**Kick-off: sub-micro servo for small model aircraft**

Our customer, a model-aircraft brand, needs a rotary RC servo of the 2 g class to move the control surfaces of a small VTOL aeroplane. It will be factory-fitted and sold as a spare. We make it under contract, 200,000 a year. It is a low-cost product, so cost counts in every choice.

**Fit**
- The airframe pocket is 16.2 x 8.4 mm and 11 mm deep, with a relief for the lead at the output end.
- The servo hangs on the pocket's rim by two 1.8 mm holes, 19.5 mm apart.
- Room above the rim is 26 mm long and 14 mm high, including the horn and its screw.
- Mass is at most 3 g with the plug, not counting the wires.
- The output takes horns with the 3.9 mm, 20-tooth spline. The control links fit a flat arm 3.6 mm wide and 1 mm thick, between 7.5 and 11.5 mm from the axis.
- The lead reaches a receiver 150 mm away and plugs into a three-way 1.25 mm header with a 4.7 x 2.4 mm pocket.

**Performance**
- Travel is 60 degrees each way, at 750 degrees a second.
- Torque is 0.025 N m at stall on 6 V and 0.0067 N m steady. It must hold 0.055 kg at 11.5 mm.
- Free play at the unpowered horn is at most 2 degrees.
- The supply is 4.8 to 6 V, and the servo may draw 3 W at most.
- Commands are pulses of 900 to 2,100 microseconds at 50 Hz, with neutral at 1,500. It must know its position at switch-on.

**Use**
- It works from -10 to 60 °C.
- Surfaces jam in rough landings. A short stall at 6 V must not damage the servo anywhere in that range.

Firmware is a separate job. Processes and suppliers are open.

# The design

**What the pocket and the torque ask for**

The pocket sets the case at 16.0 x 8.2 mm. With 0.6 mm walls, 14.8 x 7.0 mm is left inside. A motor in a 7 mm can would touch both walls, so I look for a 6 mm can, which leaves 0.5 mm a side to hold it.

The worst load is a jammed surface at 6 V: 0.025 N m, or 0.025 / 0.0075 = 3.3 N at the innermost link. The steady weight asks for 0.055 x 9.81 x 0.0115 = 0.0062 N m, inside the 0.0067 N m rating.

I take a bought coreless motor, 6 x 8 mm, that stalls at 0.2 mN m on 4.8 V and so at 0.25 mN m on 6 V. At 65% gear efficiency the ratio must be 0.025 / (0.00025 x 0.65) = 154.

**Standing the motor up**

Lying along the case, the motor with its nose and pinion takes about 10 mm. The 4.7 mm left over is too short for a 6 mm position sensor, which would have to go above or below. The drive would also need a face gear to turn upward, and the depth of that fine mesh would hang on that gear's own end play. Standing upright at x = 4.0, the motor drives plain spur gears, and the sensor stands beside it under the output at x = -3.9.

**Four stages on two shafts**

The width limits a wheel to about 6.6 mm. Three stages would need 5.4 to 1 each, and a pinion of 0.59 mm pitch radius. On a 0.65 mm bore that leaves 0.27 mm for tooth root and wall together, which is too little. Four stages give 42/10 x 42/11 x 30/9 x 23/8 = 153.7.

With a separate axis for each gear, the train would be 3.9 + 3 x 4.0 = 15.9 mm long, more than the room inside. So the gears zigzag between two axes 4.0 mm apart. Gears A and C turn on a steel post, and gear B turns freely on the sensor's shaft, below the output.

The face widths grow with the torque: 0.6, 0.6, 1.25 and 2.8 mm. The last mesh carries 0.025 / 0.00297 = 8.4 N. On a 2.8 mm face at module 0.25, with a form factor near 0.3, the root sees about 40 MPa.

**Acetal teeth, and where nylon runs out**

Moist PA6 yields at about 45 MPa at room temperature, but only about 30 MPa at 60 °C. A stall there still puts 33 to 39 MPa on the root, so nylon teeth would give way. Brass would cure that. But gears A, B and C hold some 85 mm³, which is 0.72 g in brass against 0.12 g in acetal, and that takes the servo past 3 g. Brass for gear C alone leaves the plastic output wheel under the same force. So all four gears are moulded in acetal homopolymer, which yields near 50 MPa at 60 °C and weighs only 0.05 g more than nylon would. It takes knocks less well, and wears faster against itself than against nylon, so the teeth are greased. The motor pinion is acetal too, which keeps its grip on the shaft in damp air.

**Shafts and bearings**

Post and sensor shaft are 0.6 and 0.8 mm across. I estimate about 300 MPa of bending in each at stall, so both are hardened, ground 420 stainless steel.

The output's 3.93 mm journal runs in a 4.0 H7 bore, reamed in the cover. A ball bearing would remove only that 0.07 mm of play and leave the play at the sensor shaft, so it doesn't earn its cost. A push on the horn passes through gear B into the deck. A pull goes into a thrust ring in the cover.

**Knowing the angle**

A potentiometer is absolute, so the servo needs no homing. A flat on its shaft turns with the output gear, and a small crush rib takes up the slack there. Hard stops at 80 degrees each way lie outside the commanded 60, and inside the sensor's 220 degrees in all. The stop is a step in the output wheel that meets a lug in the cover.

**A deck that carries the works**

The motor could be mounted on a shelf inside the case, but the case would then be open at both ends and need a bottom cap. I use a closed tub, a cover and a separate deck. The deck takes the post, motor, sensor and board outside the case, where they can be reached for soldering. It hangs in the tub by three ears, and its spigot locates the cover. That keeps the shaft seats in line.

The motor needs no glue. Six ribs in a socket 3 mm deep grip its can, and two ribs on the tub's floor press it against the deck by 0.04 mm.

Two 1 x 9 mm screws close the output end from above. The far end needs holding too, so a 1 x 11.5 mm screw comes up through the floor, 0.25 mm clear of the motor.

**Moulding 200,000 sets**

At this volume all the plastic pieces are injection moulded. The case parts have 0.6 degrees of draft and walls of about 0.6 mm. The cover parts at the underside of the lugs, which is also its seam with the tub. Each gear is one shot. The gates of A, B and C are sunk in wells, clear of the running faces.

The fine teeth ask for shaft seats within a 0.03 mm circle. That is tight for moulding, so mould pins are corrected after the first shots.

**Board and lead**

The 8.05 x 6.7 mm FR4 board lies under the sensor, soldered to its three pins, with 0.2 mm to the motor. It carries a controller, a 3.3 V regulator and a MOSFET bridge.

Three 0.8 mm wires leave at the foot of a slot in the output end. A shutter on the deck closes the slot and squeezes them to 0.6 mm, which relieves the solder joints. The slot is dovetailed, so a pull can't draw the shutter out. The lead is about 180 mm long and ends in a bought plug with three crimp contacts. No wire crosses a moving joint.

**Assembly and service**

1. Press the post, the motor with its pinion, and the sensor into the deck.
2. Solder the board and wires.
3. Lower the deck into the tub, with the lead in its slot.
4. Centre the sensor, then stack and grease gears A, B, C and the output.
5. Fit the cover and its two screws, then the floor screw.
6. Push the horn on at neutral and drive its screw, then latch the lead's contacts into the plug.

For service, the horn, the three case screws and the cover come off, and the gears lift out.

**Check against the brief**

The cut-off, the current limit and the closer fits described below aren't in the model yet. All three hold up its release, as does the buyer's answer on free play.

- **Pocket and holes:** met. The case is 16.0 x 8.24 mm over a fine bead, and 10 mm deep. The holes are 1.8 mm at 19.5 mm.
- **Room above:** met, at 23.2 mm long and 11.85 mm high.
- **Mass:** met by estimate, at about 2.6 g.
- **Spline, arm, header:** met, with 20 teeth on 3.9 mm, an arm of 3.6 x 1 mm, and a 4.25 x 2.25 mm plug for the 4.7 x 2.4 mm pocket. The arm's straight sides run out to the outermost link at 11.5 mm; an oval tip begun 0.4 mm sooner would leave 3.55 mm of width there, not 3.6.
- **Lead:** met, at about 180 mm.
- **Travel and position at switch-on:** met; the stops lie at 80 degrees, beyond the 60, and the sensor is absolute.
- **Speed:** 750 degrees a second is 19,200 rpm at a motor that runs 60,000 unloaded on 4.8 V. About 0.0136 N m is left there, twice the steady load. To be tested.
- **Torque:** 0.025 N m at stall and 0.0067 steady by calculation, resting on the assumed 65%. The 0.055 kg load is within it. To be tested: below 65% the stall torque falls short and asks for a stronger motor. The steady load's heat, 0.1² x 16 = 0.16 W, must be checked against the motor's rating at 60 °C.
- **Power:** a nominal 16 ohm motor draws 6 / 16 = 0.38 A, or 2.3 W. A cold one at the low end of its tolerance, say 12 ohms, would reach 3 W, and the board's 5 mA makes it 3.03: missed there. The board must limit the motor to 0.495 A. To be tested.
- **Pulses:** the board has the timer input; the result waits for the firmware.
- **Free play:** missed. The teeth alone give about 0.6 degrees, but the running fits bring it to an estimated 3.5. The sensor sits at the output, so most of this lies inside the control loop. Reaching 2, and only just, means halving the play from the fits, from 2.9 degrees to 1.4, with gear bores and an output journal finished closer than moulding holds them, then measuring the result. Will the buyer pay for that, or take 3.5?
- **Stall without damage:** to be tested. At 60 °C a weaker hot motor still gives about 33 MPa, and the 12 ohm one, which warms to about 16, some 39, against the 50 at which acetal yields there. Cold, the 12 ohm one gives 40 x 16 / 12 = 53 MPa, against about 70 at room temperature and more below it. That leaves little for the notch at the tooth's root, and acetal takes knocks less well than nylon, so the notch's stress must be worked out, and jams need testing from -10 to 60 °C. A current limit near 0.38 A would hold the 53 to about 40. The winding suffers too: 2.3 W in a rotor of 0.13 g, mostly copper, heats it by some 45 °C a second at first.
- **Temperature range:** otherwise to be tested.
- **Cost:** not costed; moulds, bought parts and assembly must be priced before release.

Two risks remain. If every tolerance falls at its loosest, the gear centres open by about 0.14 mm and the teeth run roughly; they are sure to overlap only up to 0.08, so the fits or seats must be tightened to that. And the circuit has no fuse or current limit, so unless the firmware steps in, a stall of a few seconds can overheat the motor. That risks burns or fire, so the board must cut off a lasting stall without the firmware. That need is missed. The current and delay have to be worked out, so that it doesn't trip in normal flight, and it must restore power by itself, or a surface that has come free would stay dead.

design.py (build123d, millimetres) builds the pieces and their assembly, and ends with product, the parts list, where each made piece names the folder of its shop programs. Its other words: bodies: what moves as one, the first standing still; joins: how the copies of a body hold; joints: a tree, each at 0 in the pose drawn; couples: gears, screws, belts and cables; cables: drawn only; order: each copy with the way it comes from, and how far; show: about six seconds of the product at work; stands: false if it is held, hung or bolted down; mounted: what a wall, door or bench holds; carries: the load of its use; yearly: how many are made in a year; spec: the ratings, loads, sizes and flows of such a product; drives: what moves each axis; tools: tool points with their payload; tolerances: datums, sizes and fits that matter, by piece. Part 1 of 2:

FILE: design.py
"""Sub-micro rotary servo of the 2 g class: coreless motor, four spur stages, potentiometer and control board on a deck in a two-part nylon case."""

import math

from build123d import *


# Case. Lower case, deck and cover share one frame: origin in the middle of the floor, turret toward -x.
CASE_L, CASE_W, CORNER_R, EDGE_R, DRAFT = 16.0, 8.2, 0.3, 0.15, 0.6
SEAM, FLAT_Z, TURRET_Z = 10.0, 14.1, 16.7
SLOPE_X, SLOPE_END_Z = 4.2, 13.1
LUG_T, LUG_SPAN, LUG_STRAIGHT, LUG_CORNER_R, LUG_COVE = 0.8, 23.2, 19.8, 0.8, 0.3
LUG_HOLE, LUG_PITCH = 1.8, 19.5
FLANK_X, FLANK_R, LOBE_R = -2.0, 1.6, 2.4  # the turret's flanks leave the sides at 45 degrees
BOSS_D, BOSS_H = 2.0, 0.6
RING_D, RING_H = 5.2, 0.2  # round the output, under the horn
DIMPLE_X, DIMPLE_D, DIMPLE_Z = 5.8, 1.5, 13.1
PIP_D, PIP_H = 0.6, 0.2  # in the middle of the dimple
BEAD_X, BEAD_W, BEAD_H = -7.2, 0.35, 0.04  # fine line down the front
RELIEF_L, RELIEF_W, RELIEF_H = 2.3, 1.9, 1.0  # a slanted facet takes off the bottom front corner at the motor end
WALL, ROOM_R, INSIDE_R = 0.6, 0.25, 0.15
SEAT_FIT, LEAD_IN, FINE_LEAD = 0.03, 0.15, 0.1  # play a side round the deck; chamfers, and those beside thin walls
DECK_UNDER, DECK_TOP, SPIGOT_TOP = 9.1, 9.7, 10.5
WELL_X, DECK_WELL = -0.2, (10.8, 6.0, 0.8)  # inside the spigot, under the gears: its middle; length, width, corners
WHEEL_WELL_D, SPIGOT_GAP = 6.9, 3.6  # the well widens round gear A's wheel, and the spigot is open there
EAR_W, EAR_T, SIDE_EAR_L, END_EAR_L = 0.28, 0.6, 11.0, 3.2  # the deck's ears lie in rebates of the lower case, and the cover clamps them
SOCKET_OUTSIDE_D, MOTOR_GRIP, WEB_W = 7.2, 3.0, 2.4  # the sockets under the deck, and the web between them that holds the post
BACK_RIB_PITCH, BACK_RIB_L, BACK_PRESS = 3.6, 3.0, 0.04  # two ribs on the floor press the motor against the deck
LEDGE_L, LEDGE_LAP = 1.2, 0.25  # two ribs under the board's edges, which back the potentiometer

# Axes
OUTPUT_X, POST_X = -3.9, 0.1
MOTOR_X = 4.0
HORN_ANGLE = 4
TRAVEL, STOP_ANGLE = 60, 80  # each way from neutral: commanded, and to the hard stops

# Case screws: two from above at the turret end
SCREW_X, SCREW_Y, HEAD_D, HEAD_H = 7.1, 3.2, 1.8, 0.6
COVER_SCREWS = [(-SCREW_X, -SCREW_Y), (-SCREW_X, SCREW_Y)]
NOTCH, NOTCH_R, TOP_SEAT_Z = 1.9, 0.8, 16.1
SCREW_D, SCREW_PITCH, COVER_SCREW_L, FLOOR_SCREW_L = 1.0, 0.35, 9, 11.5
FLOOR_SCREW, FLOOR_HEAD_D, FLOOR_HEAD_H = (6.6, 2.7), 1.6, 0.5  # a third from below, sunk in the floor behind the motor
COUNTERBORE_D, FLOOR_SEAT_Z, FLOOR_BOSS_Z, SCREW_SLIT = 1.7, 0.55, 1.05, 1.3  # it passes through a slit in the deck and the motor's socket
CLEAR_D, PILOT_D, PILLAR_R, TIP_ROOM = 1.1, 0.8, 1.05, 0.55
LARGE_CROSS, SMALL_CROSS, FINE_CROSS = (1.9, 0.42, 0.75), (1.15, 0.26, 0.5), (1.0, 0.24, 0.4)  # cross recesses: span, width of a wing, depth

# Gears: (module, teeth, profile shift, addendum, dedendum), involute
# The wheels have long tips: contact ratios are 1.47, 1.56, 1.35 and 1.30, and over 1 with the centres opened by 0.08.
PRESSURE_ANGLE, BACKLASH, ROOT_ROUND = 20, 0.02, 0.38  # degrees, mm, modules
MOTOR_PINION, WHEEL_A = (0.15, 10, 0.45, 0.95, 1.35), (0.15, 42, -0.45, 1.15, 1.15)
PINION_A, WHEEL_B = (0.15, 11, 0.45, 0.97, 1.45), (0.15, 42, -0.28, 1.25, 1.15)
PINION_B, WHEEL_C = (0.2, 9, 0.6, 0.87, 1.35), (0.2, 30, -0.06, 1.16, 1.07)
PINION_C, OUTPUT_WHEEL = (0.25, 8, 0.5, 0.88, 1.4), (0.25, 23, 0.06, 1.15, 1.1)
FACES = (0.6, 0.6, 1.25, 2.8)  # wheels A, B, C and the output's: 40 MPa at most in their roots when a 16 ohm motor stalls at 6 V, and 53 with a cold one of 12 ohms
RUNNING_FIT, END_PLAY, WHEEL_GAP = 0.05, 0.15, 0.25  # on the diameter; along the axis; from one wheel to the next above it
# Heights of each gear: underside, top of the wheel, top of the pinion or spline. C stands on A, and the output on B
WHEEL_Z = [DECK_TOP + END_PLAY + sum(FACES[:k]) + k * WHEEL_GAP for k in range(4)]
GEAR_A_Z = (WHEEL_Z[0], WHEEL_Z[0] + FACES[0], WHEEL_Z[2])
GEAR_B_Z = (WHEEL_Z[1], WHEEL_Z[1] + FACES[1], WHEEL_Z[3])
GEAR_C_Z = (WHEEL_Z[2], WHEEL_Z[2] + FACES[2], WHEEL_Z[3] + FACES[3])
OUTPUT_Z = (WHEEL_Z[3], WHEEL_Z[3] + FACES[3], 19.7)
MOTOR_PINION_Z = (9.7, 10.6, 11.2)  # underside, end of the shaft, closed top: 0.35 under gear C, whose rim passes over it
POST_PRESS, PINION_PRESS, RIB_PRESS = 0.02, 0.01, 0.1  # interference
LOCATING_FIT = 0.01  # the motor's nose, the post's upper end and the sensor's shaft in their seats
SOCKET_FIT, CRUSH_RIB_R, CRUSH_RIBS = 0.04, 0.2, 6  # motor and potentiometer are gripped by ribs, not by the bore
KEY_RIB_R, KEY_RIB_L, KEY_PRESS = 0.15, 1.0, 0.05  # one short rib keeps the sensor's shaft against its flat
THRUST_D = 2.0  # bosses that the gears run on
GATE_X, GATE_WELL_D, GATE_WELL_H = -1.9, 1.6, 0.25  # sinks the gate's scar in each wheel's underside
SHAFT_ROOM = 0.3  # over the end of the sensor's shaft
POST_D, POST_L, POST_Z = 0.6, 8, 8.75  # hardened and ground, h6, captive between two blind seats

# Output: the 3.9 mm, 20-tooth spline of sub-micro servos
SPLINE_D, SPLINE_ROOT_D, SPLINE_TEETH, SPLINE_Z, SPLINE_PRESS, SPLINE_LEAD = 3.9, 3.5, 20, 17.0, 0.03, 0.35
SPLINE_TOOTH = (0.38, 0.13)  # half its width at root and tip, in pitches
JOURNAL_BORE, JOURNAL_FIT, THRUST_RING_D, HORN_PILOT_D = 4.0, 0.07, 5.1, 1.1
STOP_STEP, FULL_TEETH = 0.8, 11  # behind the teeth that do the work the wheel steps down; the ends of the step meet a lug in the cover
TOOTH_BEVEL, COVE_R, COVE_H = 0.3, 2.9, 0.45  # the roof comes down under the screw notches, and the wheel's teeth are bevelled to clear it
HUB_INSIDE_D, RIM_INSIDE_D = 2.0, 4.0  # the output wheel is cored out between hub and rim

# Horn and its screw
HUB_D, HORN_Z, HORN_H = 5.6, 17.1, 3.7
REACH, ARM_W, ARM_T, ARM_EDGE_R, TIP_L = 13.6, 3.6, 1.0, 0.25, 2.1  # the oval tip begins at the outermost link
LINK_RADII = (7.5, 11.5)  # the plain arm drives a slot in the control surface, or takes a clamp-on link, between these radii
FLANGE_D, FLANGE_T, DOME_D, DOME_H, DOME_R = 4.1, 0.3, 2.6, 0.75, 0.6
HORN_SCREW_D, HORN_SCREW_L, HORN_SCREW_PITCH, HORN_CLEAR_D = 1.4, 4.0, 0.55, 1.6

# Coreless motor
SLEEVE_FIT = 0.03  # in the bought bearings of motor and potentiometer
MOTOR_D, MOTOR_L, MOTOR_SHAFT_D = 6.0, 8.0, 0.6
NOSE_D, NOSE_H = 2.0, 0.5
KNURL_D, KNURL_L, KNURL_RIDGES = 0.68, 0.7, 8
CAN_T, END_CAP_T = 0.35, 0.8
MAGNET_D, MAGNET_Z, MAGNET_L = 4.2, 2.5, 4.7
CUP_D, CUP_T, CUP_Z, CUP_L, CUP_FLOOR, COMMUTATOR_D = 5.0, 0.25, 1.9, 5.2, 0.5, 1.4
MOTOR_WIRE_D, MOTOR_WIRE_BEND = 0.3, 1.5

# Potentiometer
POT_D, POT_H, POT_KEY = 6.0, 2.1, 2.6
POT_SHAFT_D, POT_FLAT, POT_SHAFT_TOP = 0.8, 0.28, 15.3  # hardened and ground stainless steel, h6
WIPER_D, WIPER_T, WIPER_ROOM, WIPER_LIFT = 4.2, 0.6, 0.1, 0.2  # the disc floats on its wiper spring, with room below and above
PIN_D, PIN_SHOULDER_D, PIN_X, PIN_PITCH, PIN_HOLE, PIN_PROUD = 0.35, 0.68, -2.4, 1.1, 0.55, 0.3

# Control board, measured from the output axis
BOARD_Z, BOARD_T = 3.9, 0.6
BOARD_BACK, BOARD_FRONT, BOARD_W, TONGUE_X, TONGUE_W, BOARD_R = -3.35, 4.7, 6.7, -2.0, 3.9, 0.5
LEAD_PAD_X, LEAD_PAD_Y, LEAD_PAD_PITCH, LEAD_HOLE = -0.95, -1.0, 1.0, 0.45
MOTOR_PAD_X, MOTOR_PADS_Y = -1.15, (1.15, 2.25)

# Lead
WIRE_D = 0.8
EXIT_Z, EXIT_H = 2.9, 0.6  # its way out, at the foot of a slot in the turret end; the deck's shutter closes the slot and squeezes it by a quarter
EXIT_W, DOVETAIL, SHUTTER_T = 3.8, 0.2, 0.7  # at the rim; the slot widens inward, so that a pull on the lead can't lift the shutter out
SHUT_OFF = 3  # degrees that the slot's sides lean

# Plug: three ways at 1.25, for the 4.7 x 2.4 pocket of the Molex PicoBlade header 53047-0310; a generic housing, longer than Molex's own
PLUG_PITCH, PLUG_L, PLUG_W, PLUG_NOSE_T = 1.25, 5.0, 4.25, 0.4
PLUG_FRONT, PLUG_BACK = 0.7, 1.55  # from the pins, which stand 0.75 and 1.65 from the pocket's walls: it mates one way only
PLUG_FLANGE_X, PLUG_FLANGE_L, PLUG_FLANGE_W, PLUG_RIB_H = 0.2, 0.6, 4.9, 0.2
SKIRT_L, SKIRT_T = 0.5, 0.6  # behind the wires
DETENT_X, DETENT_L, DETENT_W, DETENT_H = 3.8, 1.2, 1.0, 0.25  # on the back
WINDOW_X, WINDOW_L, WINDOW_W = 3.8, 0.8, 0.45
CONTACT_W, CONTACT_T, CONTACT_L, LANCE_W, LANCE_H = 0.9, 0.9, 3.4, 0.35, 0.22
PLUG_AT = Location((-35.2, 0.3, 4.7)) * Rot(0, 0, 178) * Rot(0, -17, 0) * Rot(-52, 0, 0)

CEILING_Z = TURRET_Z - WALL
THRUST_Z = OUTPUT_Z[1] + END_PLAY
STOP_Z = THRUST_Z - STOP_STEP
STEP_ANGLE = 180 * FULL_TEETH / OUTPUT_WHEEL[1]
JOURNAL_D, POT_SHAFT_HOLE, NOSE_HOLE = JOURNAL_BORE - JOURNAL_FIT, POT_SHAFT_D + RUNNING_FIT, NOSE_D + LOCATING_FIT
MOTOR_Z = DECK_UNDER - MOTOR_L
POT_Z = DECK_UNDER - POT_H
MOTOR_SOCKET_Z = DECK_UNDER - MOTOR_GRIP
SLIT_ANGLE = math.degrees(math.atan2(FLOOR_SCREW[1], FLOOR_SCREW[0] - MOTOR_X))
ALL_SCREWS = [*COVER_SCREWS, FLOOR_SCREW]
CONTACT_X = PLUG_L - PLUG_NOSE_T - CONTACT_L
SOCKET_DEPTH, HORN_WAIST = OUTPUT_Z[2] - HORN_Z, HORN_H - ARM_T + ARM_EDGE_R
UP, DOWN = (0, 0, 1), (0, 0, -1)
ON_FLOOR = (Align.CENTER, Align.CENTER, Align.MIN)
HANGING = (Align.CENTER, Align.CENTER, Align.MAX)
FROM_BACK = (Align.MIN, Align.CENTER, Align.CENTER)


def level(z):
    return Plane.XY.offset(z)


def polar(radius, degrees):
    return (radius * math.cos(math.radians(degrees)), radius * math.sin(math.radians(degrees)))


def edges_at(builder, z):
    return builder.edges().filter_by(lambda e: abs(e.bounding_box().min.Z - z) < 1e-4 and abs(e.bounding_box().max.Z - z) < 1e-4)


def rim_at(builder, z, diameter):
    return edges_at(builder, z).filter_by(GeomType.CIRCLE).filter_by(lambda e: abs(2 * e.radius - diameter) < 1e-3)


def funnel(diameter, lead, way):
    """The lead-in of a hole whose mouth lies at the origin and faces up (1) or down (-1)."""
    with BuildPart() as cone:
        with Locations(Plane((0, 0, 0), z_dir=(0, 0, -way))):
            Cone(diameter / 2 + lead, diameter / 2 - lead, 2 * lead, align=ON_FLOOR)
    return cone.part


def drafted(plan, rise, angle=DRAFT, end_radius=0.0):
    """A plan extruded up or down from its level, its sides leaning in as a mould wants them, and its far edge rounded."""
    way, start = (0, 0, math.copysign(1, rise)), plan.faces()[0].center()
    with BuildPart() as prism:
        extrude(plan, abs(rise), dir=way)
        draft(prism.faces().filter_by(Plane.XY, reverse=True), Plane(start, z_dir=way), angle)
        if end_radius:
            fillet(edges_at(prism, start.Z + rise), end_radius)
    return prism.part


# Sketches

def case_plan(z):
    with BuildSketch(level(z)) as plan:
        RectangleRounded(CASE_L, CASE_W, CORNER_R)
    return plan.sketch


def room_plan(z, screws, inset=0.0):
    """The inside of the case, round the pillars of those screws."""
    with BuildSketch(level(z)) as plan:
        Rectangle(CASE_L - 2 * (WALL + inset), CASE_W - 2 * (WALL + inset))
        with Locations([(x + math.copysign(PILLAR_R, x), y + math.copysign(PILLAR_R, y)) for x, y in screws]):
            RectangleRounded(4 * PILLAR_R + 2 * inset, 4 * PILLAR_R + 2 * inset, PILLAR_R + inset, mode=Mode.SUBTRACT)
        fillet(plan.vertices().filter_by(lambda v: min(CASE_L / 2 - abs(v.X), CASE_W / 2 - abs(v.Y)) < WALL + inset + 1e-4), ROOM_R)
    return plan.sketch


def bead_plan():
    with BuildSketch(level(SEAM)) as plan:
        with Locations((BEAD_X, -CASE_W / 2 - BEAD_H)):
            Rectangle(BEAD_W, WALL / 2, align=(Align.CENTER, Align.MIN))
    return plan.sketch


def turret_plan(z, inset=0.0):
    """The turret: as wide as the case over the output, then two flanks that run into the lobe over the post."""
    back, side = -CASE_L / 2 + inset, CASE_W / 2 - inset
    point = FLANK_X + CASE_W / 2 - inset * math.sqrt(2)
    with BuildSketch(level(z)) as plan:
        Polygon((back, -side), (point - side, -side), (point, 0), (point - side, side), (back, side), align=None)
        fillet(plan.vertices().group_by(Axis.X)[1], FLANK_R - inset)
        fillet(plan.vertices().group_by(Axis.X)[0], CORNER_R)
        with Locations((POST_X, 0)):
            Circle(LOBE_R - inset)
        fillet(plan.vertices().filter_by(lambda v: v.X > FLANK_X + 1 and abs(v.Y) > 1), CORNER_R + inset)
    return plan.sketch


def slope_profile(drop=0.0):
    """All that lies above the slope, seen from the side."""
    fall = (FLAT_Z - SLOPE_END_Z) / (CASE_L / 2 - SLOPE_X)
    with BuildSketch(Plane.XZ) as profile:
        Polygon((SLOPE_X, FLAT_Z - drop), (CASE_L, FLAT_Z - drop - fall * (CASE_L - SLOPE_X)), (CASE_L, TURRET_Z), (SLOPE_X, TURRET_Z), align=None)
    return profile.sketch


def ear_plan(z, play=0.0):
    """The deck's three ears, which reach back into it by their own width; with play, the rebates that take them."""
    with BuildSketch(level(z)) as plan:
        with GridLocations(0, CASE_W - 2 * WALL, 1, 2):
            Rectangle(SIDE_EAR_L + 2 * play, 2 * (EAR_W + play))
        with Locations((CASE_L / 2 - WALL, 0)):
            Rectangle(2 * (EAR_W + play), END_EAR_L + 2 * play)
    return plan.sketch


def relief_plane(inset=0.0):
    """The facet at the bottom front corner; it faces out of the case."""
    return Plane((CASE_L / 2, -CASE_W / 2, RELIEF_H), z_dir=(1 / RELIEF_L, -1 / RELIEF_W, -1 / RELIEF_H)).offset(-inset)


def sector_plan(z, inner, outer, start, end, x=0.0):
    with BuildSketch(level(z)) as plan:
        with BuildLine():
            CenterArc((x, 0), inner, start, end - start)
            CenterArc((x, 0), outer, start, end - start)
            for angle in (start, end):
                Line(Vector(x, 0) + polar(inner, angle), Vector(x, 0) + polar(outer, angle))
        make_face()
    return plan.sketch


def flatted_plan(z, diameter, flat, x=0.0):
    """A circle with one flat, which faces +x at that distance from the centre."""
    with BuildSketch(level(z)) as plan:
        with Locations((x, 0)):
            Circle(diameter / 2)
        with Locations((x + flat, 0)):
            Rectangle(diameter, diameter, align=(Align.MIN, Align.CENTER), mode=Mode.SUBTRACT)
    return plan.sketch


def gear_plan(z, gear):
    """Involute teeth with round roots, the first on +x."""
    module, teeth, shift, addendum, dedendum = gear
    pressure, step = math.radians(PRESSURE_ANGLE), 360 / teeth
    pitch = module * teeth / 2
    base, root, tip = pitch * math.cos(pressure), pitch + module * (shift - dedendum), pitch + module * (shift + addendum)
    thickness = module * (math.pi / 2 + 2 * shift * math.tan(pressure)) - BACKLASH / 2

    def half_angle(radius):
        roll = math.acos(min(base / radius, 1))
        return math.degrees(thickness / (2 * pitch) + math.tan(pressure) - pressure - math.tan(roll) + roll)

    foot = root + ROOT_ROUND * module
    radii = [foot + (tip - foot) * k / 5 for k in range(6)]
    lines = []
    for middle in (k * step for k in range(teeth)):
        lines += [Edge.make_spline([Vector(polar(r, middle + hand * half_angle(r))) for r in radii]) for hand in (-1, 1)]
        lines.append(Edge.make_line(polar(tip, middle - half_angle(tip)), polar(tip, middle + half_angle(tip))))
        lines.append(Edge.make_three_point_arc(polar(foot, middle + half_angle(foot)), polar(root, middle + step / 2), polar(foot, middle + step - half_angle(foot))))
    with BuildSketch(level(z)) as plan:
        make_face(lines)
    return plan.sketch


def spline_plan(z, play=0.0):
    tip, root, (wide, narrow) = (SPLINE_D + play) / 2, (SPLINE_ROOT_D + play) / 2, SPLINE_TOOTH
    tooth = [(root, -wide), (tip, -narrow), (tip, narrow), (root, wide)]
    with BuildSketch(level(z)) as plan:
        Polygon(*[polar(radius, 360 * (k + part) / SPLINE_TEETH) for k in range(SPLINE_TEETH) for radius, part in tooth], align=None)
    return plan.sketch


def cross_plan(z, span, wing):
    with BuildSketch(level(z)) as plan:
        Rectangle(span, wing)
        Rectangle(wing, span)
        Rectangle(1.8 * wing, 1.8 * wing, rotation=45)
    return plan.sketch


def cross_recess(top, span, wing, depth):
    with BuildPart() as recess:
        loft([cross_plan(top - depth, span / 2, 0.7 * wing), cross_plan(top, span, wing)])
    return recess.part


# Case

def dovetail(foot, beyond=0.0, play=0.0):
    """A wedge in the turret end, from the seam down to its foot: with play the shutter; run on beyond both its faces, the lead's slot."""
    skin, half = -CASE_L / 2, EXIT_W / 2 - play
    side = [(skin - beyond, half - DOVETAIL * beyond / SHUTTER_T), (skin + SHUTTER_T, half + DOVETAIL)]
    if beyond:
        side.append((skin + SHUTTER_T + beyond, half + DOVETAIL))
    with BuildPart() as wedge:
        with BuildSketch(level(SEAM)):
            Polygon(*[(x, -y) for x, y in side], *side[::-1], align=None)
        extrude(amount=SEAM - foot, dir=DOWN)
        rim = Plane((0, 0, SEAM), z_dir=DOWN)
        draft(wedge.faces().filter_by(lambda f: abs(f.center().Y) > half / 2), rim, SHUT_OFF)
        draft(wedge.faces().filter_by(Axis.X), rim, DRAFT)
    return wedge.part


def lead_slot():
    return dovetail(EXIT_Z - EXIT_H / 2, beyond=WALL)


def cover_room():
    """The gear room: what the cover's core forms."""
    with BuildPart() as room:
        add(drafted(room_plan(SEAM, ALL_SCREWS), FLAT_Z - WALL - SEAM))
        extrude(slope_profile(WALL), CASE_W, both=True, mode=Mode.SUBTRACT)
        fillet(room.edges().filter_by(lambda e: e.bounding_box().min.Z > SLOPE_END_Z - 2 * WALL), INSIDE_R)
        add(drafted(turret_plan(SEAM, WALL), CEILING_Z - SEAM, end_radius=INSIDE_R))
        add(drafted(room_plan(SEAM, ALL_SCREWS), CEILING_Z - SEAM), mode=Mode.INTERSECT)
    return room.part


def turret_foot():
    """The blend where the turret's flanks and lobe stand on the flat."""
    with BuildPart() as foot:
        add(drafted(turret_plan(SEAM), TURRET_Z - EDGE_R - SEAM))
        with Locations(level(FLAT_Z)):
            Box(2 * CASE_L, 2 * CASE_W, FLAT_Z - SEAM, align=HANGING)
        fillet(edges_at(foot, FLAT_Z).filter_by(lambda e: e.bounding_box().size.Y < CASE_W and abs(e.center().Y) < CASE_W / 2), EDGE_R)
        with Locations((FLANK_X, 0, FLAT_Z)):
            Box(CASE_L / 2, CASE_W - 2 * CORNER_R, WALL, align=FROM_BACK, mode=Mode.INTERSECT)
    return foot.part


def make_gear_cover():
    with BuildPart() as cover:
        # Skin: a drafted block with its slope, and the turret
        add(drafted(case_plan(SEAM), FLAT_Z - SEAM))
        extrude(slope_profile(), CASE_W, both=True, mode=Mode.SUBTRACT)
        fillet(cover.edges().filter_by(lambda e: e.bounding_box().min.Z > SLOPE_END_Z - WALL), EDGE_R)
        add(drafted(turret_plan(SEAM), TURRET_Z - SEAM, end_radius=EDGE_R))
        add(turret_foot())

        # Mounting lugs, with a cove at each root
        with BuildSketch(level(SEAM), mode=Mode.PRIVATE) as lugs:
            with BuildLine():
                for end in (-1, 1):
                    ThreePointArc((end * LUG_STRAIGHT / 2, -CASE_W / 2), (end * LUG_SPAN / 2, 0), (end * LUG_STRAIGHT / 2, CASE_W / 2))
                    Line((-LUG_STRAIGHT / 2, end * CASE_W / 2), (LUG_STRAIGHT / 2, end * CASE_W / 2))
            make_face()
            fillet(lugs.vertices(), LUG_CORNER_R)
        add(drafted(lugs.sketch, LUG_T, end_radius=FINE_LEAD))
        with BuildSketch(Plane.XZ):
            root = CASE_L / 2 - (LUG_T + LUG_COVE) * math.tan(math.radians(DRAFT))
            with BuildLine():
                for end in (-1, 1):
                    RadiusArc((end * root, SEAM + LUG_T + LUG_COVE), (end * (root + LUG_COVE), SEAM + LUG_T), -end * 1.2 * LUG_COVE)
                Line((-root, SEAM + LUG_T + LUG_COVE), (root, SEAM + LUG_T + LUG_COVE))
                Line((-root - LUG_COVE, SEAM + LUG_T), (root + LUG_COVE, SEAM + LUG_T))
            make_face()
        extrude(amount=CASE_W / 2 - 2 * CORNER_R, both=True)
        with Locations(level(SEAM)), GridLocations(LUG_PITCH, 0, 2, 1):
            Cylinder(LUG_HOLE / 2, LUG_T, align=ON_FLOOR, mode=Mode.SUBTRACT)

        # Boss over the gear post, and the ring round the output
        with Locations((POST_X, 0, TURRET_Z)):
            Cylinder(BOSS_D / 2, BOSS_H, align=ON_FLOOR)
        fillet(edges_at(cover, TURRET_Z + BOSS_H) + rim_at(cover, TURRET_Z, BOSS_D), EDGE_R)
        with Locations((OUTPUT_X, 0, TURRET_Z)):
            Cylinder(RING_D / 2, RING_H, align=ON_FLOOR)

        # Gear room; cove under the screw notches; the lug that is both hard stops; thrust faces over the output and gear C; pad under the dimple
        add(cover_room(), mode=Mode.SUBTRACT)
        with BuildSketch(level(CEILING_Z - COVE_H)):
            add(turret_plan(0, WALL / 2))
            with Locations((OUTPUT_X, 0)):
                Rectangle(CASE_L, CASE_W, align=(Align.MAX, Align.CENTER), mode=Mode.INTERSECT)
        extrude(amount=COVE_H)
        with Locations((OUTPUT_X, 0, CEILING_Z)):
            Cone(COVE_R + COVE_H, COVE_R, COVE_H, align=HANGING, mode=Mode.SUBTRACT)
        stop = STOP_ANGLE + STEP_ANGLE
        with BuildSketch(level(STOP_Z)):
            add(sector_plan(0, JOURNAL_D / 2, CASE_W, stop, 360 - stop, OUTPUT_X))
            add(turret_plan(0, WALL / 2), mode=Mode.INTERSECT)
        extrude(amount=CEILING_Z - STOP_Z)
        for x, diameter in ((OUTPUT_X, THRUST_RING_D), (POST_X, THRUST_D)):
            with Locations((x, 0, THRUST_Z)):
                Cylinder(diameter / 2, WALL, align=ON_FLOOR)
        with BuildSketch(level(DIMPLE_Z - WALL)):
            with Locations((DIMPLE_X, 0)):
                Circle(DIMPLE_D / 2 + WALL)
                Rectangle(CASE_L / 2 - WALL / 2 - DIMPLE_X, DIMPLE_D + 2 * WALL, align=(Align.MIN, Align.CENTER))
        extrude(amount=2 * WALL)
        extrude(slope_profile(), CASE_W, both=True, mode=Mode.SUBTRACT)
        with Locations((DIMPLE_X, 0, DIMPLE_Z)):
            Cylinder(DIMPLE_D / 2, FLAT_Z, align=ON_FLOOR, mode=Mode.SUBTRACT)
            Cone(PIP_D / 2, PIP_D / 4, PIP_H, align=ON_FLOOR)

        # Output bearing and the post's seat
        with Locations((OUTPUT_X, 0, STOP_Z)):
            Cylinder(JOURNAL_BORE / 2, TURRET_Z + RING_H - STOP_Z, align=ON_FLOOR, mode=Mode.SUBTRACT)
            add(funnel(JOURNAL_BORE, FINE_LEAD, -1), mode=Mode.SUBTRACT)
        chamfer(rim_at(cover, THRUST_Z, JOURNAL_BORE), FINE_LEAD)
        with Locations((POST_X, 0, THRUST_Z)):
            Cylinder((POST_D + LOCATING_FIT) / 2, POST_Z + POST_L + END_PLAY - THRUST_Z, align=ON_FLOOR, mode=Mode.SUBTRACT)
        chamfer(rim_at(cover, THRUST_Z, POST_D + LOCATING_FIT), FINE_LEAD)

        # Screw notches and holes
        with BuildSketch(level(TOP_SEAT_Z)):
            with Locations([(-CASE_L / 2, side * CASE_W / 2) for side in (-1, 1)]):
                RectangleRounded(2 * NOTCH, 2 * NOTCH, NOTCH_R)
        extrude(amount=TURRET_Z, mode=Mode.SUBTRACT)
        with Locations(level(SEAM)):
            with Locations(COVER_SCREWS):
                Cylinder(CLEAR_D / 2, TOP_SEAT_Z - SEAM, align=ON_FLOOR, mode=Mode.SUBTRACT)
            with Locations(FLOOR_SCREW):
                Cylinder(PILOT_D / 2, FLOOR_SEAT_Z + FLOOR_SCREW_L + TIP_ROOM - SEAM, align=ON_FLOOR, mode=Mode.SUBTRACT)
        chamfer(rim_at(cover, SEAM, PILOT_D), LEAD_IN)
        chamfer(rim_at(cover, TOP_SEAT_Z, CLEAR_D), FINE_LEAD)
    return cover.part


def make_gear_deck():
    """Carries post, motor, potentiometer and board, and sets the cover on the lower case"""
    with BuildPart() as deck:
        # Plate, with the ears that it hangs by
        add(drafted(room_plan(SEAM, COVER_SCREWS, SEAT_FIT), DECK_UNDER - SEAM))
        extrude(ear_plan(SEAM), EAR_T, dir=DOWN)
        chamfer(edges_at(deck, SEAM - EAR_T).filter_by(lambda e: abs(e.center().Y) > CASE_W / 2 - WALL + LEAD_IN or e.center().X > CASE_L / 2 - WALL + LEAD_IN), FINE_LEAD)

        # Spigot that sets the cover's bores over the deck's
        extrude(room_plan(SEAM, ALL_SCREWS, SEAT_FIT), SPIGOT_TOP - SEAM)
        chamfer(edges_at(deck, SPIGOT_TOP), LEAD_IN)
        with BuildSketch(level(DECK_TOP)):
            with Locations((WELL_X, 0)):
                RectangleRounded(*DECK_WELL)
            with Locations((POST_X, 0)):
                Circle(WHEEL_WELL_D / 2)
        extrude(amount=SPIGOT_TOP - DECK_TOP, mode=Mode.SUBTRACT)
        with Locations((POST_X, 0, SEAM)):
            Box(SPIGOT_GAP, CASE_W, SPIGOT_TOP - SEAM, align=ON_FLOOR, mode=Mode.SUBTRACT)

        # Sockets for the motor and the keyed potentiometer, flatted to pass the case's walls, and the web between them
        for x, mouth in ((MOTOR_X, MOTOR_SOCKET_Z), (OUTPUT_X, POT_Z)):
            with BuildSketch(level(DECK_UNDER), mode=Mode.PRIVATE) as socket:
                with Locations((x, 0)):
                    Circle(SOCKET_OUTSIDE_D / 2)
                add(room_plan(0, COVER_SCREWS, 1.5 * SEAT_FIT), mode=Mode.INTERSECT)
            add(drafted(socket.sketch, mouth - DECK_UNDER))
        with Locations((POST_X, 0, DECK_UNDER)):
            Box(WEB_W, WEB_W, DECK_UNDER - POST_Z + WALL, align=HANGING)
        with Locations((MOTOR_X, 0, MOTOR_SOCKET_Z)):
            Cylinder((MOTOR_D + SOCKET_FIT) / 2, MOTOR_GRIP, align=ON_FLOOR, mode=Mode.SUBTRACT)
        extrude(flatted_plan(POT_Z, POT_D + SOCKET_FIT, POT_KEY, OUTPUT_X), POT_H, mode=Mode.SUBTRACT)
        for x, diameter, mouth, turn in ((MOTOR_X, MOTOR_D, MOTOR_SOCKET_Z, SLIT_ANGLE + 180 / CRUSH_RIBS), (OUTPUT_X, POT_D, POT_Z, 0)):
            chamfer(edges_at(deck, mouth).filter_by(lambda e: abs(math.hypot((e @ 0).X - x, (e @ 0).Y) - diameter / 2) < SOCKET_FIT), FINE_LEAD)
            with BuildSketch(level(DECK_UNDER)):
                with Locations((x, 0)), PolarLocations((diameter - RIB_PRESS) / 2 + CRUSH_RIB_R, CRUSH_RIBS, turn):
                    Circle(CRUSH_RIB_R)
            extrude(amount=DECK_UNDER - mouth - LEAD_IN, dir=DOWN)

        # Slit for the floor screw: a fork in the plate, which guides it, and a gap in the socket
        with BuildSketch(level(DECK_UNDER)):
            with Locations(Vector(FLOOR_SCREW) + polar(WALL, SLIT_ANGLE)):
                SlotCenterToCenter(2 * WALL, SCREW_SLIT, rotation=SLIT_ANGLE)
        extrude(amount=SEAM - DECK_UNDER, mode=Mode.SUBTRACT)
        with Locations(Location((*FLOOR_SCREW, DECK_UNDER), (0, 0, SLIT_ANGLE))):
            Box(2 * SCREW_SLIT, SCREW_SLIT, MOTOR_GRIP, align=HANGING, mode=Mode.SUBTRACT)

        # Thrust boss for gear A; part of a collar for gear B, clear of A's teeth; the sensor shaft's bearing, the motor's pilot and the post's seat
        with Locations((POST_X, 0, DECK_TOP)):
            Cylinder(THRUST_D / 2, GEAR_A_Z[0] - DECK_TOP, align=ON_FLOOR)
        extrude(flatted_plan(DECK_TOP, POT_SHAFT_HOLE + 2 * WALL, POT_FLAT, OUTPUT_X), GEAR_B_Z[0] - DECK_TOP)
        with Locations((OUTPUT_X, 0, DECK_UNDER)):
            Cylinder(POT_SHAFT_HOLE / 2, GEAR_B_Z[0] - DECK_UNDER, align=ON_FLOOR, mode=Mode.SUBTRACT)
        chamfer(rim_at(deck, DECK_UNDER, POT_SHAFT_HOLE), LEAD_IN)
        with Locations((MOTOR_X, 0, DECK_UNDER)):
            Cylinder(NOSE_HOLE / 2, DECK_TOP - DECK_UNDER, align=ON_FLOOR, mode=Mode.SUBTRACT)
        chamfer(rim_at(deck, DECK_UNDER, NOSE_HOLE), LEAD_IN)
        with Locations((POST_X, 0, POST_Z)):
            Cylinder((POST_D - POST_PRESS) / 2, GEAR_A_Z[0] - POST_Z, align=ON_FLOOR, mode=Mode.SUBTRACT)
        chamfer(rim_at(deck, GEAR_A_Z[0], POST_D - POST_PRESS), LEAD_IN)

        # Shutter that closes the lead's slot, with a lead-in and a blunt edge where it pinches the wires
        add(dovetail(EXIT_Z + EXIT_H / 2, play=SEAT_FIT))
        chamfer(edges_at(deck, EXIT_Z + EXIT_H / 2), FINE_LEAD)
    return deck.part


def lower_room():
    """What the lower case's core forms; the floor follows the relief."""
    with BuildPart() as room:
        add(drafted(room_plan(SEAM, COVER_SCREWS), WALL - SEAM, end_radius=INSIDE_R))
        split(bisect_by=relief_plane(WALL), keep=Keep.BOTTOM)
    return room.part


def make_lower_case():
    with BuildPart() as case:
        # One tub from the floor to the lugs
        add(drafted(case_plan(SEAM), -SEAM, end_radius=EDGE_R))
        add(drafted(bead_plan(), EDGE_R - SEAM))
        split(bisect_by=relief_plane(), keep=Keep.BOTTOM)
        add(lower_room(), mode=Mode.SUBTRACT)

        # Ribs behind the motor, each side of its rear bearing; ledges under the board
        with Locations((MOTOR_X, 0, WALL)), GridLocations(BACK_RIB_PITCH, 0, 2, 1):
            Box(WALL, BACK_RIB_L, MOTOR_Z + BACK_PRESS - WALL, align=ON_FLOOR)
        chamfer(edges_at(case, MOTOR_Z + BACK_PRESS).filter_by(Axis.Y), FINE_LEAD)
        for side in (-1, 1):
            with BuildSketch(level(WALL), mode=Mode.PRIVATE) as ledge:
                with Locations((OUTPUT_X, side * (BOARD_W / 2 - LEDGE_LAP + WALL / 2))):
                    Rectangle(LEDGE_L, WALL)
            add(drafted(ledge.sketch, BOARD_Z - END_PLAY - WALL))

        # Rebates for the deck's ears, and the slot for the lead
        extrude(ear_plan(SEAM, SEAT_FIT), EAR_T, dir=DOWN, mode=Mode.SUBTRACT)
        add(lead_slot(), mode=Mode.SUBTRACT)

        # Pilots for the cover screws; boss and counterbore for the floor screw
        with Locations(level(SEAM)), Locations(COVER_SCREWS):
            Cylinder(PILOT_D / 2, SEAM - (TOP_SEAT_Z - COVER_SCREW_L - TIP_ROOM), align=HANGING, mode=Mode.SUBTRACT)
        chamfer(rim_at(case, SEAM, PILOT_D), LEAD_IN)
        with BuildSketch(level(WALL / 2)):
            with Locations(Vector(FLOOR_SCREW) + (PILLAR_R, PILLAR_R)):
                RectangleRounded(COUNTERBORE_D + 2 * (WALL + PILLAR_R), COUNTERBORE_D + 2 * (WALL + PILLAR_R), COUNTERBORE_D / 2 + WALL)
            Rectangle(CASE_L - WALL, CASE_W - WALL, mode=Mode.INTERSECT)
        extrude(amount=FLOOR_BOSS_Z - WALL / 2)
        with Locations(FLOOR_SCREW):
            Cylinder(COUNTERBORE_D / 2, FLOOR_SEAT_Z, align=ON_FLOOR, mode=Mode.SUBTRACT)
            Cylinder(CLEAR_D / 2, FLOOR_BOSS_Z, align=ON_FLOOR, mode=Mode.SUBTRACT)
    return case.part


# Gears and horn, each standing on z = 0 about its own axis

def compound_gear(wheel, pinion, heights, shaft_d):
    under, wheel_top, top = heights
    with BuildPart() as gear:
        extrude(gear_plan(0, wheel), wheel_top - under, dir=UP)
        extrude(gear_plan(wheel_top - under, pinion), top - wheel_top, dir=UP)
        Cylinder((shaft_d + RUNNING_FIT) / 2, top - under, align=ON_FLOOR, mode=Mode.SUBTRACT)
        chamfer(rim_at(gear, 0, shaft_d + RUNNING_FIT), LEAD_IN)
        with Locations((GATE_X, 0)):
            Cone(GATE_WELL_D / 2, GATE_WELL_D / 2 - GATE_WELL_H, GATE_WELL_H, align=ON_FLOOR, mode=Mode.SUBTRACT)
    return gear.part


def make_gear_a():
    return compound_gear(WHEEL_A, PINION_A, GEAR_A_Z, POST_D)


def make_gear_b():
    return compound_gear(WHEEL_B, PINION_B, GEAR_B_Z, POT_SHAFT_D)


def make_gear_c():
    return compound_gear(WHEEL_C, PINION_C, GEAR_C_Z, POST_D)


def make_motor_pinion():
    under, shaft_end, top = MOTOR_PINION_Z
    with BuildPart() as pinion:
        extrude(gear_plan(0, MOTOR_PINION), top - under, dir=UP)
        Cylinder((MOTOR_SHAFT_D - PINION_PRESS) / 2, shaft_end - under, align=ON_FLOOR, mode=Mode.SUBTRACT)
        chamfer(rim_at(pinion, 0, MOTOR_SHAFT_D - PINION_PRESS), LEAD_IN / 2)
    return pinion.part


def make_output_gear():
    face, journal, top, shaft_end = (z - OUTPUT_Z[0] for z in (OUTPUT_Z[1], SPLINE_Z, OUTPUT_Z[2], POT_SHAFT_TOP))
    step = face - STOP_STEP
    with BuildPart() as gear:
        # Wheel, bevelled, stepped down at the back for the stop, and cored out from below
        extrude(gear_plan(0, OUTPUT_WHEEL), face, dir=UP)
        with BuildSketch(Plane.XZ):
            module, teeth, shift, addendum, _ = OUTPUT_WHEEL
            edge = module * (teeth / 2 + shift + addendum) - TOOTH_BEVEL
            Polygon((edge, face), (edge + WALL, face - WALL), (edge + WALL, face), align=None)
        revolve(axis=Axis.Z, mode=Mode.SUBTRACT)
        extrude(sector_plan(step, JOURNAL_D / 2 - WALL, CASE_W / 2, STEP_ANGLE, 360 - STEP_ANGLE), STOP_STEP, dir=UP, mode=Mode.SUBTRACT)
        with BuildSketch():
            Circle(RIM_INSIDE_D / 2)
            Circle(HUB_INSIDE_D / 2, mode=Mode.SUBTRACT)
        extrude(amount=step - WALL, mode=Mode.SUBTRACT)
        fillet(edges_at(gear, step - WALL), INSIDE_R)

        # Journal, and the spline with its lead-in
        with Locations(level(step)):
            Cylinder(JOURNAL_D / 2, journal - step, align=ON_FLOOR)
        extrude(spline_plan(journal), top - journal)
        with BuildSketch(Plane.XZ):
            Polygon((JOURNAL_D / 2 - SPLINE_LEAD, top), (JOURNAL_D / 2, top - SPLINE_LEAD), (JOURNAL_D / 2, top), align=None)
        revolve(axis=Axis.Z, mode=Mode.SUBTRACT)

        # Socket that slides on the sensor's shaft, so that thrust goes by gear B into the deck, or into the cover; pilot for the horn screw
        extrude(flatted_plan(0, POT_SHAFT_D + LOCATING_FIT, POT_FLAT), shaft_end + SHAFT_ROOM, mode=Mode.SUBTRACT)
        with Locations((KEY_PRESS - POT_SHAFT_D / 2 - KEY_RIB_R, 0, shaft_end - KEY_RIB_L)):
            Cylinder(KEY_RIB_R, KEY_RIB_L + SHAFT_ROOM, align=ON_FLOOR)
        Cone(POT_SHAFT_D / 2 + LEAD_IN, POT_FLAT - LEAD_IN, 2 * LEAD_IN + POT_SHAFT_D / 2 - POT_FLAT, align=ON_FLOOR, mode=Mode.SUBTRACT)
        with Locations(level(top)):
            Cylinder(HORN_PILOT_D / 2, HORN_SCREW_L - (HORN_H - SOCKET_DEPTH) + TIP_ROOM, align=HANGING, mode=Mode.SUBTRACT)
        chamfer(rim_at(gear, top, HORN_PILOT_D), LEAD_IN)
    return gear.part


def make_horn():
    with BuildPart() as horn:
        # Plain arm with an oval tip and both edges rounded, on its hub
        with BuildSketch(level(HORN_H - ARM_T)) as plan:
            Circle(HUB_D / 2)
            Rectangle(REACH - TIP_L, ARM_W, align=(Align.MIN, Align.CENTER))
            with Locations((REACH - TIP_L, 0)):
                Ellipse(TIP_L, ARM_W / 2)
            fillet(plan.vertices().filter_by(lambda v: 0 < v.X < HUB_D / 2), 2 * ARM_EDGE_R)
        extrude(amount=ARM_T)
        fillet(horn.edges().filter_by(Axis.Z, reverse=True), ARM_EDGE_R)
        Cone(HUB_D / 2 - HORN_WAIST * math.tan(math.radians(DRAFT)), HUB_D / 2, HORN_WAIST, align=ON_FLOOR)
        fillet(edges_at(horn, 0), EDGE_R)

        # Splined socket, a push fit, with a lead-in; screw hole
        extrude(spline_plan(0, -SPLINE_PRESS), SOCKET_DEPTH, mode=Mode.SUBTRACT)
        Cone(JOURNAL_D / 2, JOURNAL_D / 2 - SPLINE_LEAD, SPLINE_LEAD, align=ON_FLOOR, mode=Mode.SUBTRACT)
        Cylinder(HORN_CLEAR_D / 2, HORN_H, align=ON_FLOOR, mode=Mode.SUBTRACT)
    return horn.part


def make_control_board():
    with BuildPart() as board:
        with BuildSketch() as plan:
            with Locations((TONGUE_X, 0)):
                Rectangle(BOARD_FRONT - TONGUE_X, BOARD_W, align=(Align.MIN, Align.CENTER))
                Rectangle(TONGUE_X - BOARD_BACK, TONGUE_W, align=(Align.MAX, Align.CENTER))
            fillet(plan.vertices(), BOARD_R)
            with Locations((PIN_X, 0)), GridLocations(0, PIN_PITCH, 1, 3):
                Circle(PIN_HOLE / 2, mode=Mode.SUBTRACT)
            with Locations((LEAD_PAD_X, LEAD_PAD_Y)), GridLocations(0, LEAD_PAD_PITCH, 1, 3):
                Circle(LEAD_HOLE / 2, mode=Mode.SUBTRACT)
        extrude(amount=BOARD_T)
    return board.part


# Bought pieces; brushes, bearings, track and crimps are left out

def make_motor():
    """Can with its end cap and nose bearing, and the fixed magnet that hangs from the nose."""
    with BuildPart() as motor:
        Cylinder(MOTOR_D / 2, MOTOR_L, align=ON_FLOOR)
        fillet(edges_at(motor, MOTOR_L), INSIDE_R)
        with Locations(level(END_CAP_T)):
            Cylinder(MOTOR_D / 2 - CAN_T, MOTOR_L - CAN_T - END_CAP_T, align=ON_FLOOR, mode=Mode.SUBTRACT)
        with Locations(level(MAGNET_Z)):
            Cylinder(MAGNET_D / 2, MAGNET_L, align=ON_FLOOR)
            Cylinder(NOSE_D / 2, MOTOR_L + NOSE_H - MAGNET_Z, align=ON_FLOOR)
            Cylinder((MOTOR_SHAFT_D + SLEEVE_FIT) / 2, MOTOR_L, align=ON_FLOOR, mode=Mode.SUBTRACT)
    return motor.part


def make_motor_rotor():
    """Cup winding, commutator and shaft, with a straight knurl under the pinion."""
    top = MOTOR_PINION_Z[1] - MOTOR_Z
    with BuildPart() as rotor:
        with Locations(level(CUP_Z)):
            Cylinder(CUP_D / 2, CUP_L, align=ON_FLOOR)
            Cylinder(COMMUTATOR_D / 2, CUP_Z - END_CAP_T - LEAD_IN, align=HANGING)
        with Locations(level(CUP_Z + CUP_FLOOR)):
            Cylinder(CUP_D / 2 - CUP_T, CUP_L, align=ON_FLOOR, mode=Mode.SUBTRACT)
        with Locations(level(END_CAP_T)):
            Cylinder(MOTOR_SHAFT_D / 2, top - END_CAP_T, align=ON_FLOOR)
        chamfer(edges_at(rotor, top), LEAD_IN / 2)
        with BuildSketch(level(top - LEAD_IN)):
            with PolarLocations(MOTOR_SHAFT_D / 2, KNURL_RIDGES):
                RegularPolygon((KNURL_D - MOTOR_SHAFT_D) / 2, 4)
        extrude(amount=-KNURL_L)
    return rotor.part


def make_potentiometer():
    """The body with its three terminals, whose shoulders stand on the board."""
    with BuildPart() as pot:
        extrude(flatted_plan(0, POT_D, POT_KEY), POT_H)
        chamfer(edges_at(pot, POT_H), 2 * LEAD_IN)
        with Locations(level(WALL - WIPER_ROOM)):
            Cylinder(WIPER_D / 2 + WIPER_ROOM, WIPER_ROOM + WIPER_T + WIPER_LIFT, align=ON_FLOOR, mode=Mode.SUBTRACT)
            Cylinder((POT_SHAFT_D + SLEEVE_FIT) / 2, POT_H, align=ON_FLOOR, mode=Mode.SUBTRACT)
        with Locations((PIN_X, 0)), GridLocations(0, PIN_PITCH, 1, 3):
            Cylinder(PIN_D / 2, POT_Z - BOARD_Z + PIN_PROUD, align=HANGING)
            Cylinder(PIN_SHOULDER_D / 2, POT_Z - BOARD_Z - BOARD_T, align=HANGING)
    return pot.part


def make_potentiometer_shaft():
    """The shaft with its wiper disc, and the flat that the output gear turns."""
    top = POT_SHAFT_TOP - POT_Z
    with BuildPart() as shaft:
        with Locations(level(WALL)):
            Cylinder(WIPER_D / 2, WIPER_T, align=ON_FLOOR)
            Cylinder(POT_SHAFT_D / 2, top - WALL, align=ON_FLOOR)
        chamfer(edges_at(shaft, top), LEAD_IN)
        with Locations((POT_FLAT, 0, GEAR_B_Z[2] - END_PLAY - POT_Z)):
            Box(POT_SHAFT_D, POT_SHAFT_D, top, align=(Align.MIN, Align.CENTER, Align.MIN), mode=Mode.SUBTRACT)
    return shaft.part


def make_gear_post():
    with BuildPart() as post:
        Cylinder(POST_D / 2, POST_L, align=ON_FLOOR)
        chamfer(post.edges().filter_by(GeomType.CIRCLE), POST_D / 10, POST_D / 16)
    return post.part


def case_screw(length, head_d, head_h, cross):
    with BuildPart() as screw:
        Cylinder(head_d / 2, head_h, align=ON_FLOOR)
        fillet(edges_at(screw, head_h), head_h / 2)
        Cylinder(SCREW_D / 2, length, align=HANGING)
        chamfer(edges_at(screw, -length), SCREW_PITCH, SCREW_D / 5)
        add(cross_recess(head_h, *cross), mode=Mode.SUBTRACT)
    return screw.part


def make_cover_screw():
    return case_screw(COVER_SCREW_L, HEAD_D, HEAD_H, SMALL_CROSS)


def make_floor_screw():
    return case_screw(FLOOR_SCREW_L, FLOOR_HEAD_D, FLOOR_HEAD_H, FINE_CROSS)


def make_horn_screw():
    top = FLANGE_T + DOME_H
    with BuildPart() as screw:
        Cylinder(FLANGE_D / 2, FLANGE_T, align=ON_FLOOR)
        fillet(edges_at(screw, FLANGE_T), FLANGE_T / 2)
        Cylinder(DOME_D / 2, top, align=ON_FLOOR)
        fillet(edges_at(screw, top), DOME_R)
        Cylinder(HORN_SCREW_D / 2, HORN_SCREW_L, align=HANGING)
        chamfer(edges_at(screw, -HORN_SCREW_L), HORN_SCREW_D / 3)
        add(cross_recess(top, *LARGE_CROSS), mode=Mode.SUBTRACT)
    return screw.part

def make_plug_housing():
    """The wires enter at x = 0, on the plane of the pins; the latch windows face +z."""
    on_back, thickness = (Align.MIN, Align.CENTER, Align.MIN), PLUG_FRONT + PLUG_BACK
    with BuildPart() as plug:
        with Locations(level(-PLUG_BACK)):
            Box(PLUG_L, PLUG_W, thickness, align=on_back)
        chamfer(plug.faces().sort_by(Axis.X)[-1].edges(), PLUG_NOSE_T / 2)

        # Flange with its finger ribs, skirt, and the ramped detent that holds it in the header
        with Locations((PLUG_FLANGE_X, 0, -PLUG_BACK)):
            Box(PLUG_FLANGE_L, PLUG_FLANGE_W, thickness, align=on_back)
        with Locations((PLUG_FLANGE_X, 0, -PLUG_BACK - PLUG_RIB_H)):
            Box(PLUG_FLANGE_L, PLUG_W, thickness + 2 * PLUG_RIB_H, align=on_back)
        with Locations((-SKIRT_L, 0, -PLUG_BACK)):
            Box(SKIRT_L, PLUG_W, SKIRT_T, align=on_back)
        with BuildSketch(Plane.XZ):
            with Locations((DETENT_X, -PLUG_BACK)):
                Trapezoid(DETENT_L, DETENT_H, 30, rotation=180, align=(Align.CENTER, Align.MIN))
        extrude(amount=DETENT_W / 2, both=True)

        # Three ways, each with its mouth for the pin and its window
        with GridLocations(0, PLUG_PITCH, 1, 3):
            Box(PLUG_L - PLUG_NOSE_T, CONTACT_W, CONTACT_T, align=FROM_BACK, mode=Mode.SUBTRACT)
            Box(PLUG_L, WINDOW_W, WINDOW_W, align=FROM_BACK, mode=Mode.SUBTRACT)
            with Locations((WINDOW_X, 0, 0)):
                Box(WINDOW_L, WINDOW_W, PLUG_FRONT, align=ON_FLOOR, mode=Mode.SUBTRACT)
    return plug.part


def make_plug_contact():
    """A crimp socket, from its wire end at x = 0, with the lance that latches in the window."""
    heel = WINDOW_X - WINDOW_L / 2 - CONTACT_X
    with BuildPart() as contact:
        Box(CONTACT_L, CONTACT_W, CONTACT_T, align=FROM_BACK)
        with Locations((CONTACT_L / 2, 0, 0)):
            Box(CONTACT_L, WINDOW_W, WINDOW_W, align=FROM_BACK, mode=Mode.SUBTRACT)
        with BuildSketch(Plane.XZ):
            Polygon((heel, CONTACT_T / 2), (heel + WINDOW_L, CONTACT_T / 2), (heel, CONTACT_T / 2 + LANCE_H), align=None)
        extrude(amount=LANCE_W / 2, both=True)
    return contact.part


# Places of the gears: each is turned so that a gap faces the tooth of the gear that it drives

def meshed(turn, wheel, pinion, toward):
    return toward + 180 + (180 - wheel[1] * (turn - toward)) / pinion[1]


TURN_C = meshed(HORN_ANGLE, OUTPUT_WHEEL, PINION_C, 0)
TURN_B = meshed(TURN_C, WHEEL_C, PINION_B, 180)
TURN_A = meshed(TURN_B, WHEEL_B, PINION_A, 0)
TURN_MOTOR = meshed(TURN_A, WHEEL_A, MOTOR_PINION, 0)


def on_axis(x, z, turn=0):
    return Location((x, 0, z), (0, 0, turn))


def contact_at(way):
    return PLUG_AT * Location((CONTACT_X, -way * PLUG_PITCH, 0))


# The lead's middle wire: x, y, z, and the ribbon's tilt (0 flat, 90 on edge).
ON_EDGE = 1.6 * WIRE_D
LEAD_START = [(-6.2, -0.7, 3.05, -15), (-7.55, -0.1, EXIT_Z, 5), (-8.6, 1.0, 3.5, 55), (-9.35, 2.55, 3.9, 100), (-9.9, 6.85, 4.5, 80), (-6.3, 10.6, 3.45, 90), (-2.0, 13.5, 2.2, 90), (3.2, 15.0, 1.4, 90)]
LEAD_LOOP = [(7.8, 13.3), (10.5, 9.2), (11.7, 3.8), (11.3, -1.9), (9.0, -7.2), (5.3, -11.3), (0.9, -14.3), (-3.9, -16.3), (-9.4, -17.2), (-15.6, -16.6), (-21.3, -14.4), (-26.5, -10.7),
             (-30.1, -5.0), (-31.5, 2.3), (-30.4, 8.4), (-27.6, 13.2), (-24.0, 16.5), (-20.0, 18.7), (-15.2, 20.0)]
LEAD_RETURN = [(-10.8, 19.0), (-8.2, 15.0), (-8.0, 9.5), (-8.4, 5.2), (-8.6, 2.2), (-9.5, -0.1), (-11.6, -1.1)]
LEAD_END = [(-14.4, -1.2, 1.5, 90), (-18.2, -1.2, 2.0, 90), (-22.7, -1.2, 2.6, 90), (-27.4, -1.2, 3.6, 90), (-31.2, -0.5, 4.1, 90)]
LEAD_WAY = LEAD_START + [(x, y, ON_EDGE, 90) for x, y in LEAD_LOOP + LEAD_RETURN] + LEAD_END


def lead_wire(way, finish):
    """One wire from its pad to its contact. way: 1 is the upper wire of the ribbon, -1 the lower."""
    middle = [Vector(row[:3]) for row in LEAD_WAY]
    points = [Vector(OUTPUT_X + LEAD_PAD_X, LEAD_PAD_Y - way * LEAD_PAD_PITCH, BOARD_Z)]
    for k, (*_, tilt) in enumerate(LEAD_WAY):
        ahead = middle[min(k + 1, len(middle) - 1)] - middle[max(k - 1, 0)]
        sideways, upward = polar(way * WIRE_D, tilt)
        points.append(middle[k] + Vector(-ahead.Y, ahead.X, 0).normalized() * sideways + Vector(0, 0, upward))
    points += [(PLUG_AT * Location((0, -way * PLUG_PITCH, 0))).position, contact_at(way).position]
    chords = [(b - a).normalized() for a, b in zip(points, points[1:])]
    headings = [chords[0], *((a + b).normalized() for a, b in zip(chords[:-2], chords[1:-1])), chords[-1], chords[-1]]
    return {"d": WIRE_D, "finish": finish, "through": [["case", list(p), list(h)] for p, h in zip(points, headings)]}


def motor_wire(y, finish):
    """From the side of the motor's end cap, over the floor and up to its pad."""
    start, pad, z = MOTOR_X - math.sqrt((MOTOR_D / 2) ** 2 - y ** 2), OUTPUT_X + MOTOR_PAD_X, MOTOR_Z + END_CAP_T / 2
    return {"d": MOTOR_WIRE_D, "finish": finish, "through": [
        ["case", [start, y, z], [-1, 0, 0]], ["case", [pad + MOTOR_WIRE_BEND, y, z], [-1, 0, 0]],
        ["case", [pad, y, z + MOTOR_WIRE_BEND], [0, 0, 1]], ["case", [pad, y, BOARD_Z], [0, 0, 1]]]}


def self_tapping(diameter, pitch, length):
    return [{"male": True, "d": diameter, "pitch": -pitch, "from": [0, 0, 0], "to": [0, 0, -length]}]


if __name__ == "__main__":
    cover_screw, contact = make_cover_screw(), make_plug_contact()
    assembly = Compound(children=[
        Location((0, 0, 0)) * make_lower_case(),  # Lower case-1
        Location((0, 0, 0)) * make_gear_cover(),  # Gear cover-1
        Location((0, 0, 0)) * make_gear_deck(),  # Gear deck-1
        on_axis(POST_X, POST_Z) * make_gear_post(),  # Gear post-1
        on_axis(MOTOR_X, MOTOR_Z) * make_motor(),  # Motor-1
        on_axis(MOTOR_X, MOTOR_Z) * make_motor_rotor(),  # Motor rotor-1
        on_axis(MOTOR_X, MOTOR_PINION_Z[0], TURN_MOTOR) * make_motor_pinion(),  # Motor pinion-1
        on_axis(POST_X, GEAR_A_Z[0], TURN_A) * make_gear_a(),  # Gear A-1
        on_axis(OUTPUT_X, GEAR_B_Z[0], TURN_B) * make_gear_b(),  # Gear B-1
        on_axis(POST_X, GEAR_C_Z[0], TURN_C) * make_gear_c(),  # Gear C-1
        on_axis(OUTPUT_X, OUTPUT_Z[0], HORN_ANGLE) * make_output_gear(),  # Output gear-1
        on_axis(OUTPUT_X, POT_Z) * make_potentiometer(),  # Potentiometer-1
        on_axis(OUTPUT_X, POT_Z, HORN_ANGLE) * make_potentiometer_shaft(),  # Potentiometer shaft-1
        on_axis(OUTPUT_X, BOARD_Z) * make_control_board(),  # Control board-1
        on_axis(OUTPUT_X, HORN_Z, HORN_ANGLE) * make_horn(),  # Horn-1
        on_axis(OUTPUT_X, HORN_Z + HORN_H, 50) * make_horn_screw(),  # Horn screw-1
        *[Location((x, y, TOP_SEAT_Z), (0, 0, 30)) * cover_screw for x, y in COVER_SCREWS],  # Cover screw
        Location((*FLOOR_SCREW, FLOOR_SEAT_Z), (180, 0, 0)) * make_floor_screw(),  # Floor screw-1
        PLUG_AT * make_plug_housing(),  # Plug housing-1
        *[contact_at(way) * contact for way in (1, 0, -1)],  # Plug contact
    ])

MOTOR_NAME = "coreless brushed DC motor 6 x 8, 4.8 V, 16 ohm, 0.2 mNm stall, 60000 rpm without load, knurled shaft"
POT_NAME = "servo potentiometer 5 kohm linear, 6 mm, 220 degrees, shaft hardened to 50 HRC"
CONTACTS = [f"Plug contact-{k}" for k in (1, 2, 3)]
RATIO = math.prod(wheel[1] / pinion[1] for pinion, wheel in ((MOTOR_PINION, WHEEL_A), (PINION_A, WHEEL_B), (PINION_B, WHEEL_C), (PINION_C, OUTPUT_WHEEL)))
MOTOR_STALL, MOTOR_VOLTS, VOLTS, EFFICIENCY = 0.0002, 4.8, 6, 0.65
STALL_TORQUE = round(MOTOR_STALL * VOLTS / MOTOR_VOLTS * RATIO * EFFICIENCY, 3)  # 0.025 N m at 6 V, through 153.7 to 1
STEADY_TORQUE = round(MOTOR_STALL * RATIO * EFFICIENCY / 3, 4)  # a third of the stall at 4.8 V
PIN_BAND, JOURNAL_BAND = [-0.03, 0.03], [-0.04, 0.04]  # on moulded diameters
CENTRE_ZONE = 0.03  # the circle that a shaft's seat lies in

product = {
    "name": "Sub-micro RC servo, 2 g class",
    "yearly": 200000,
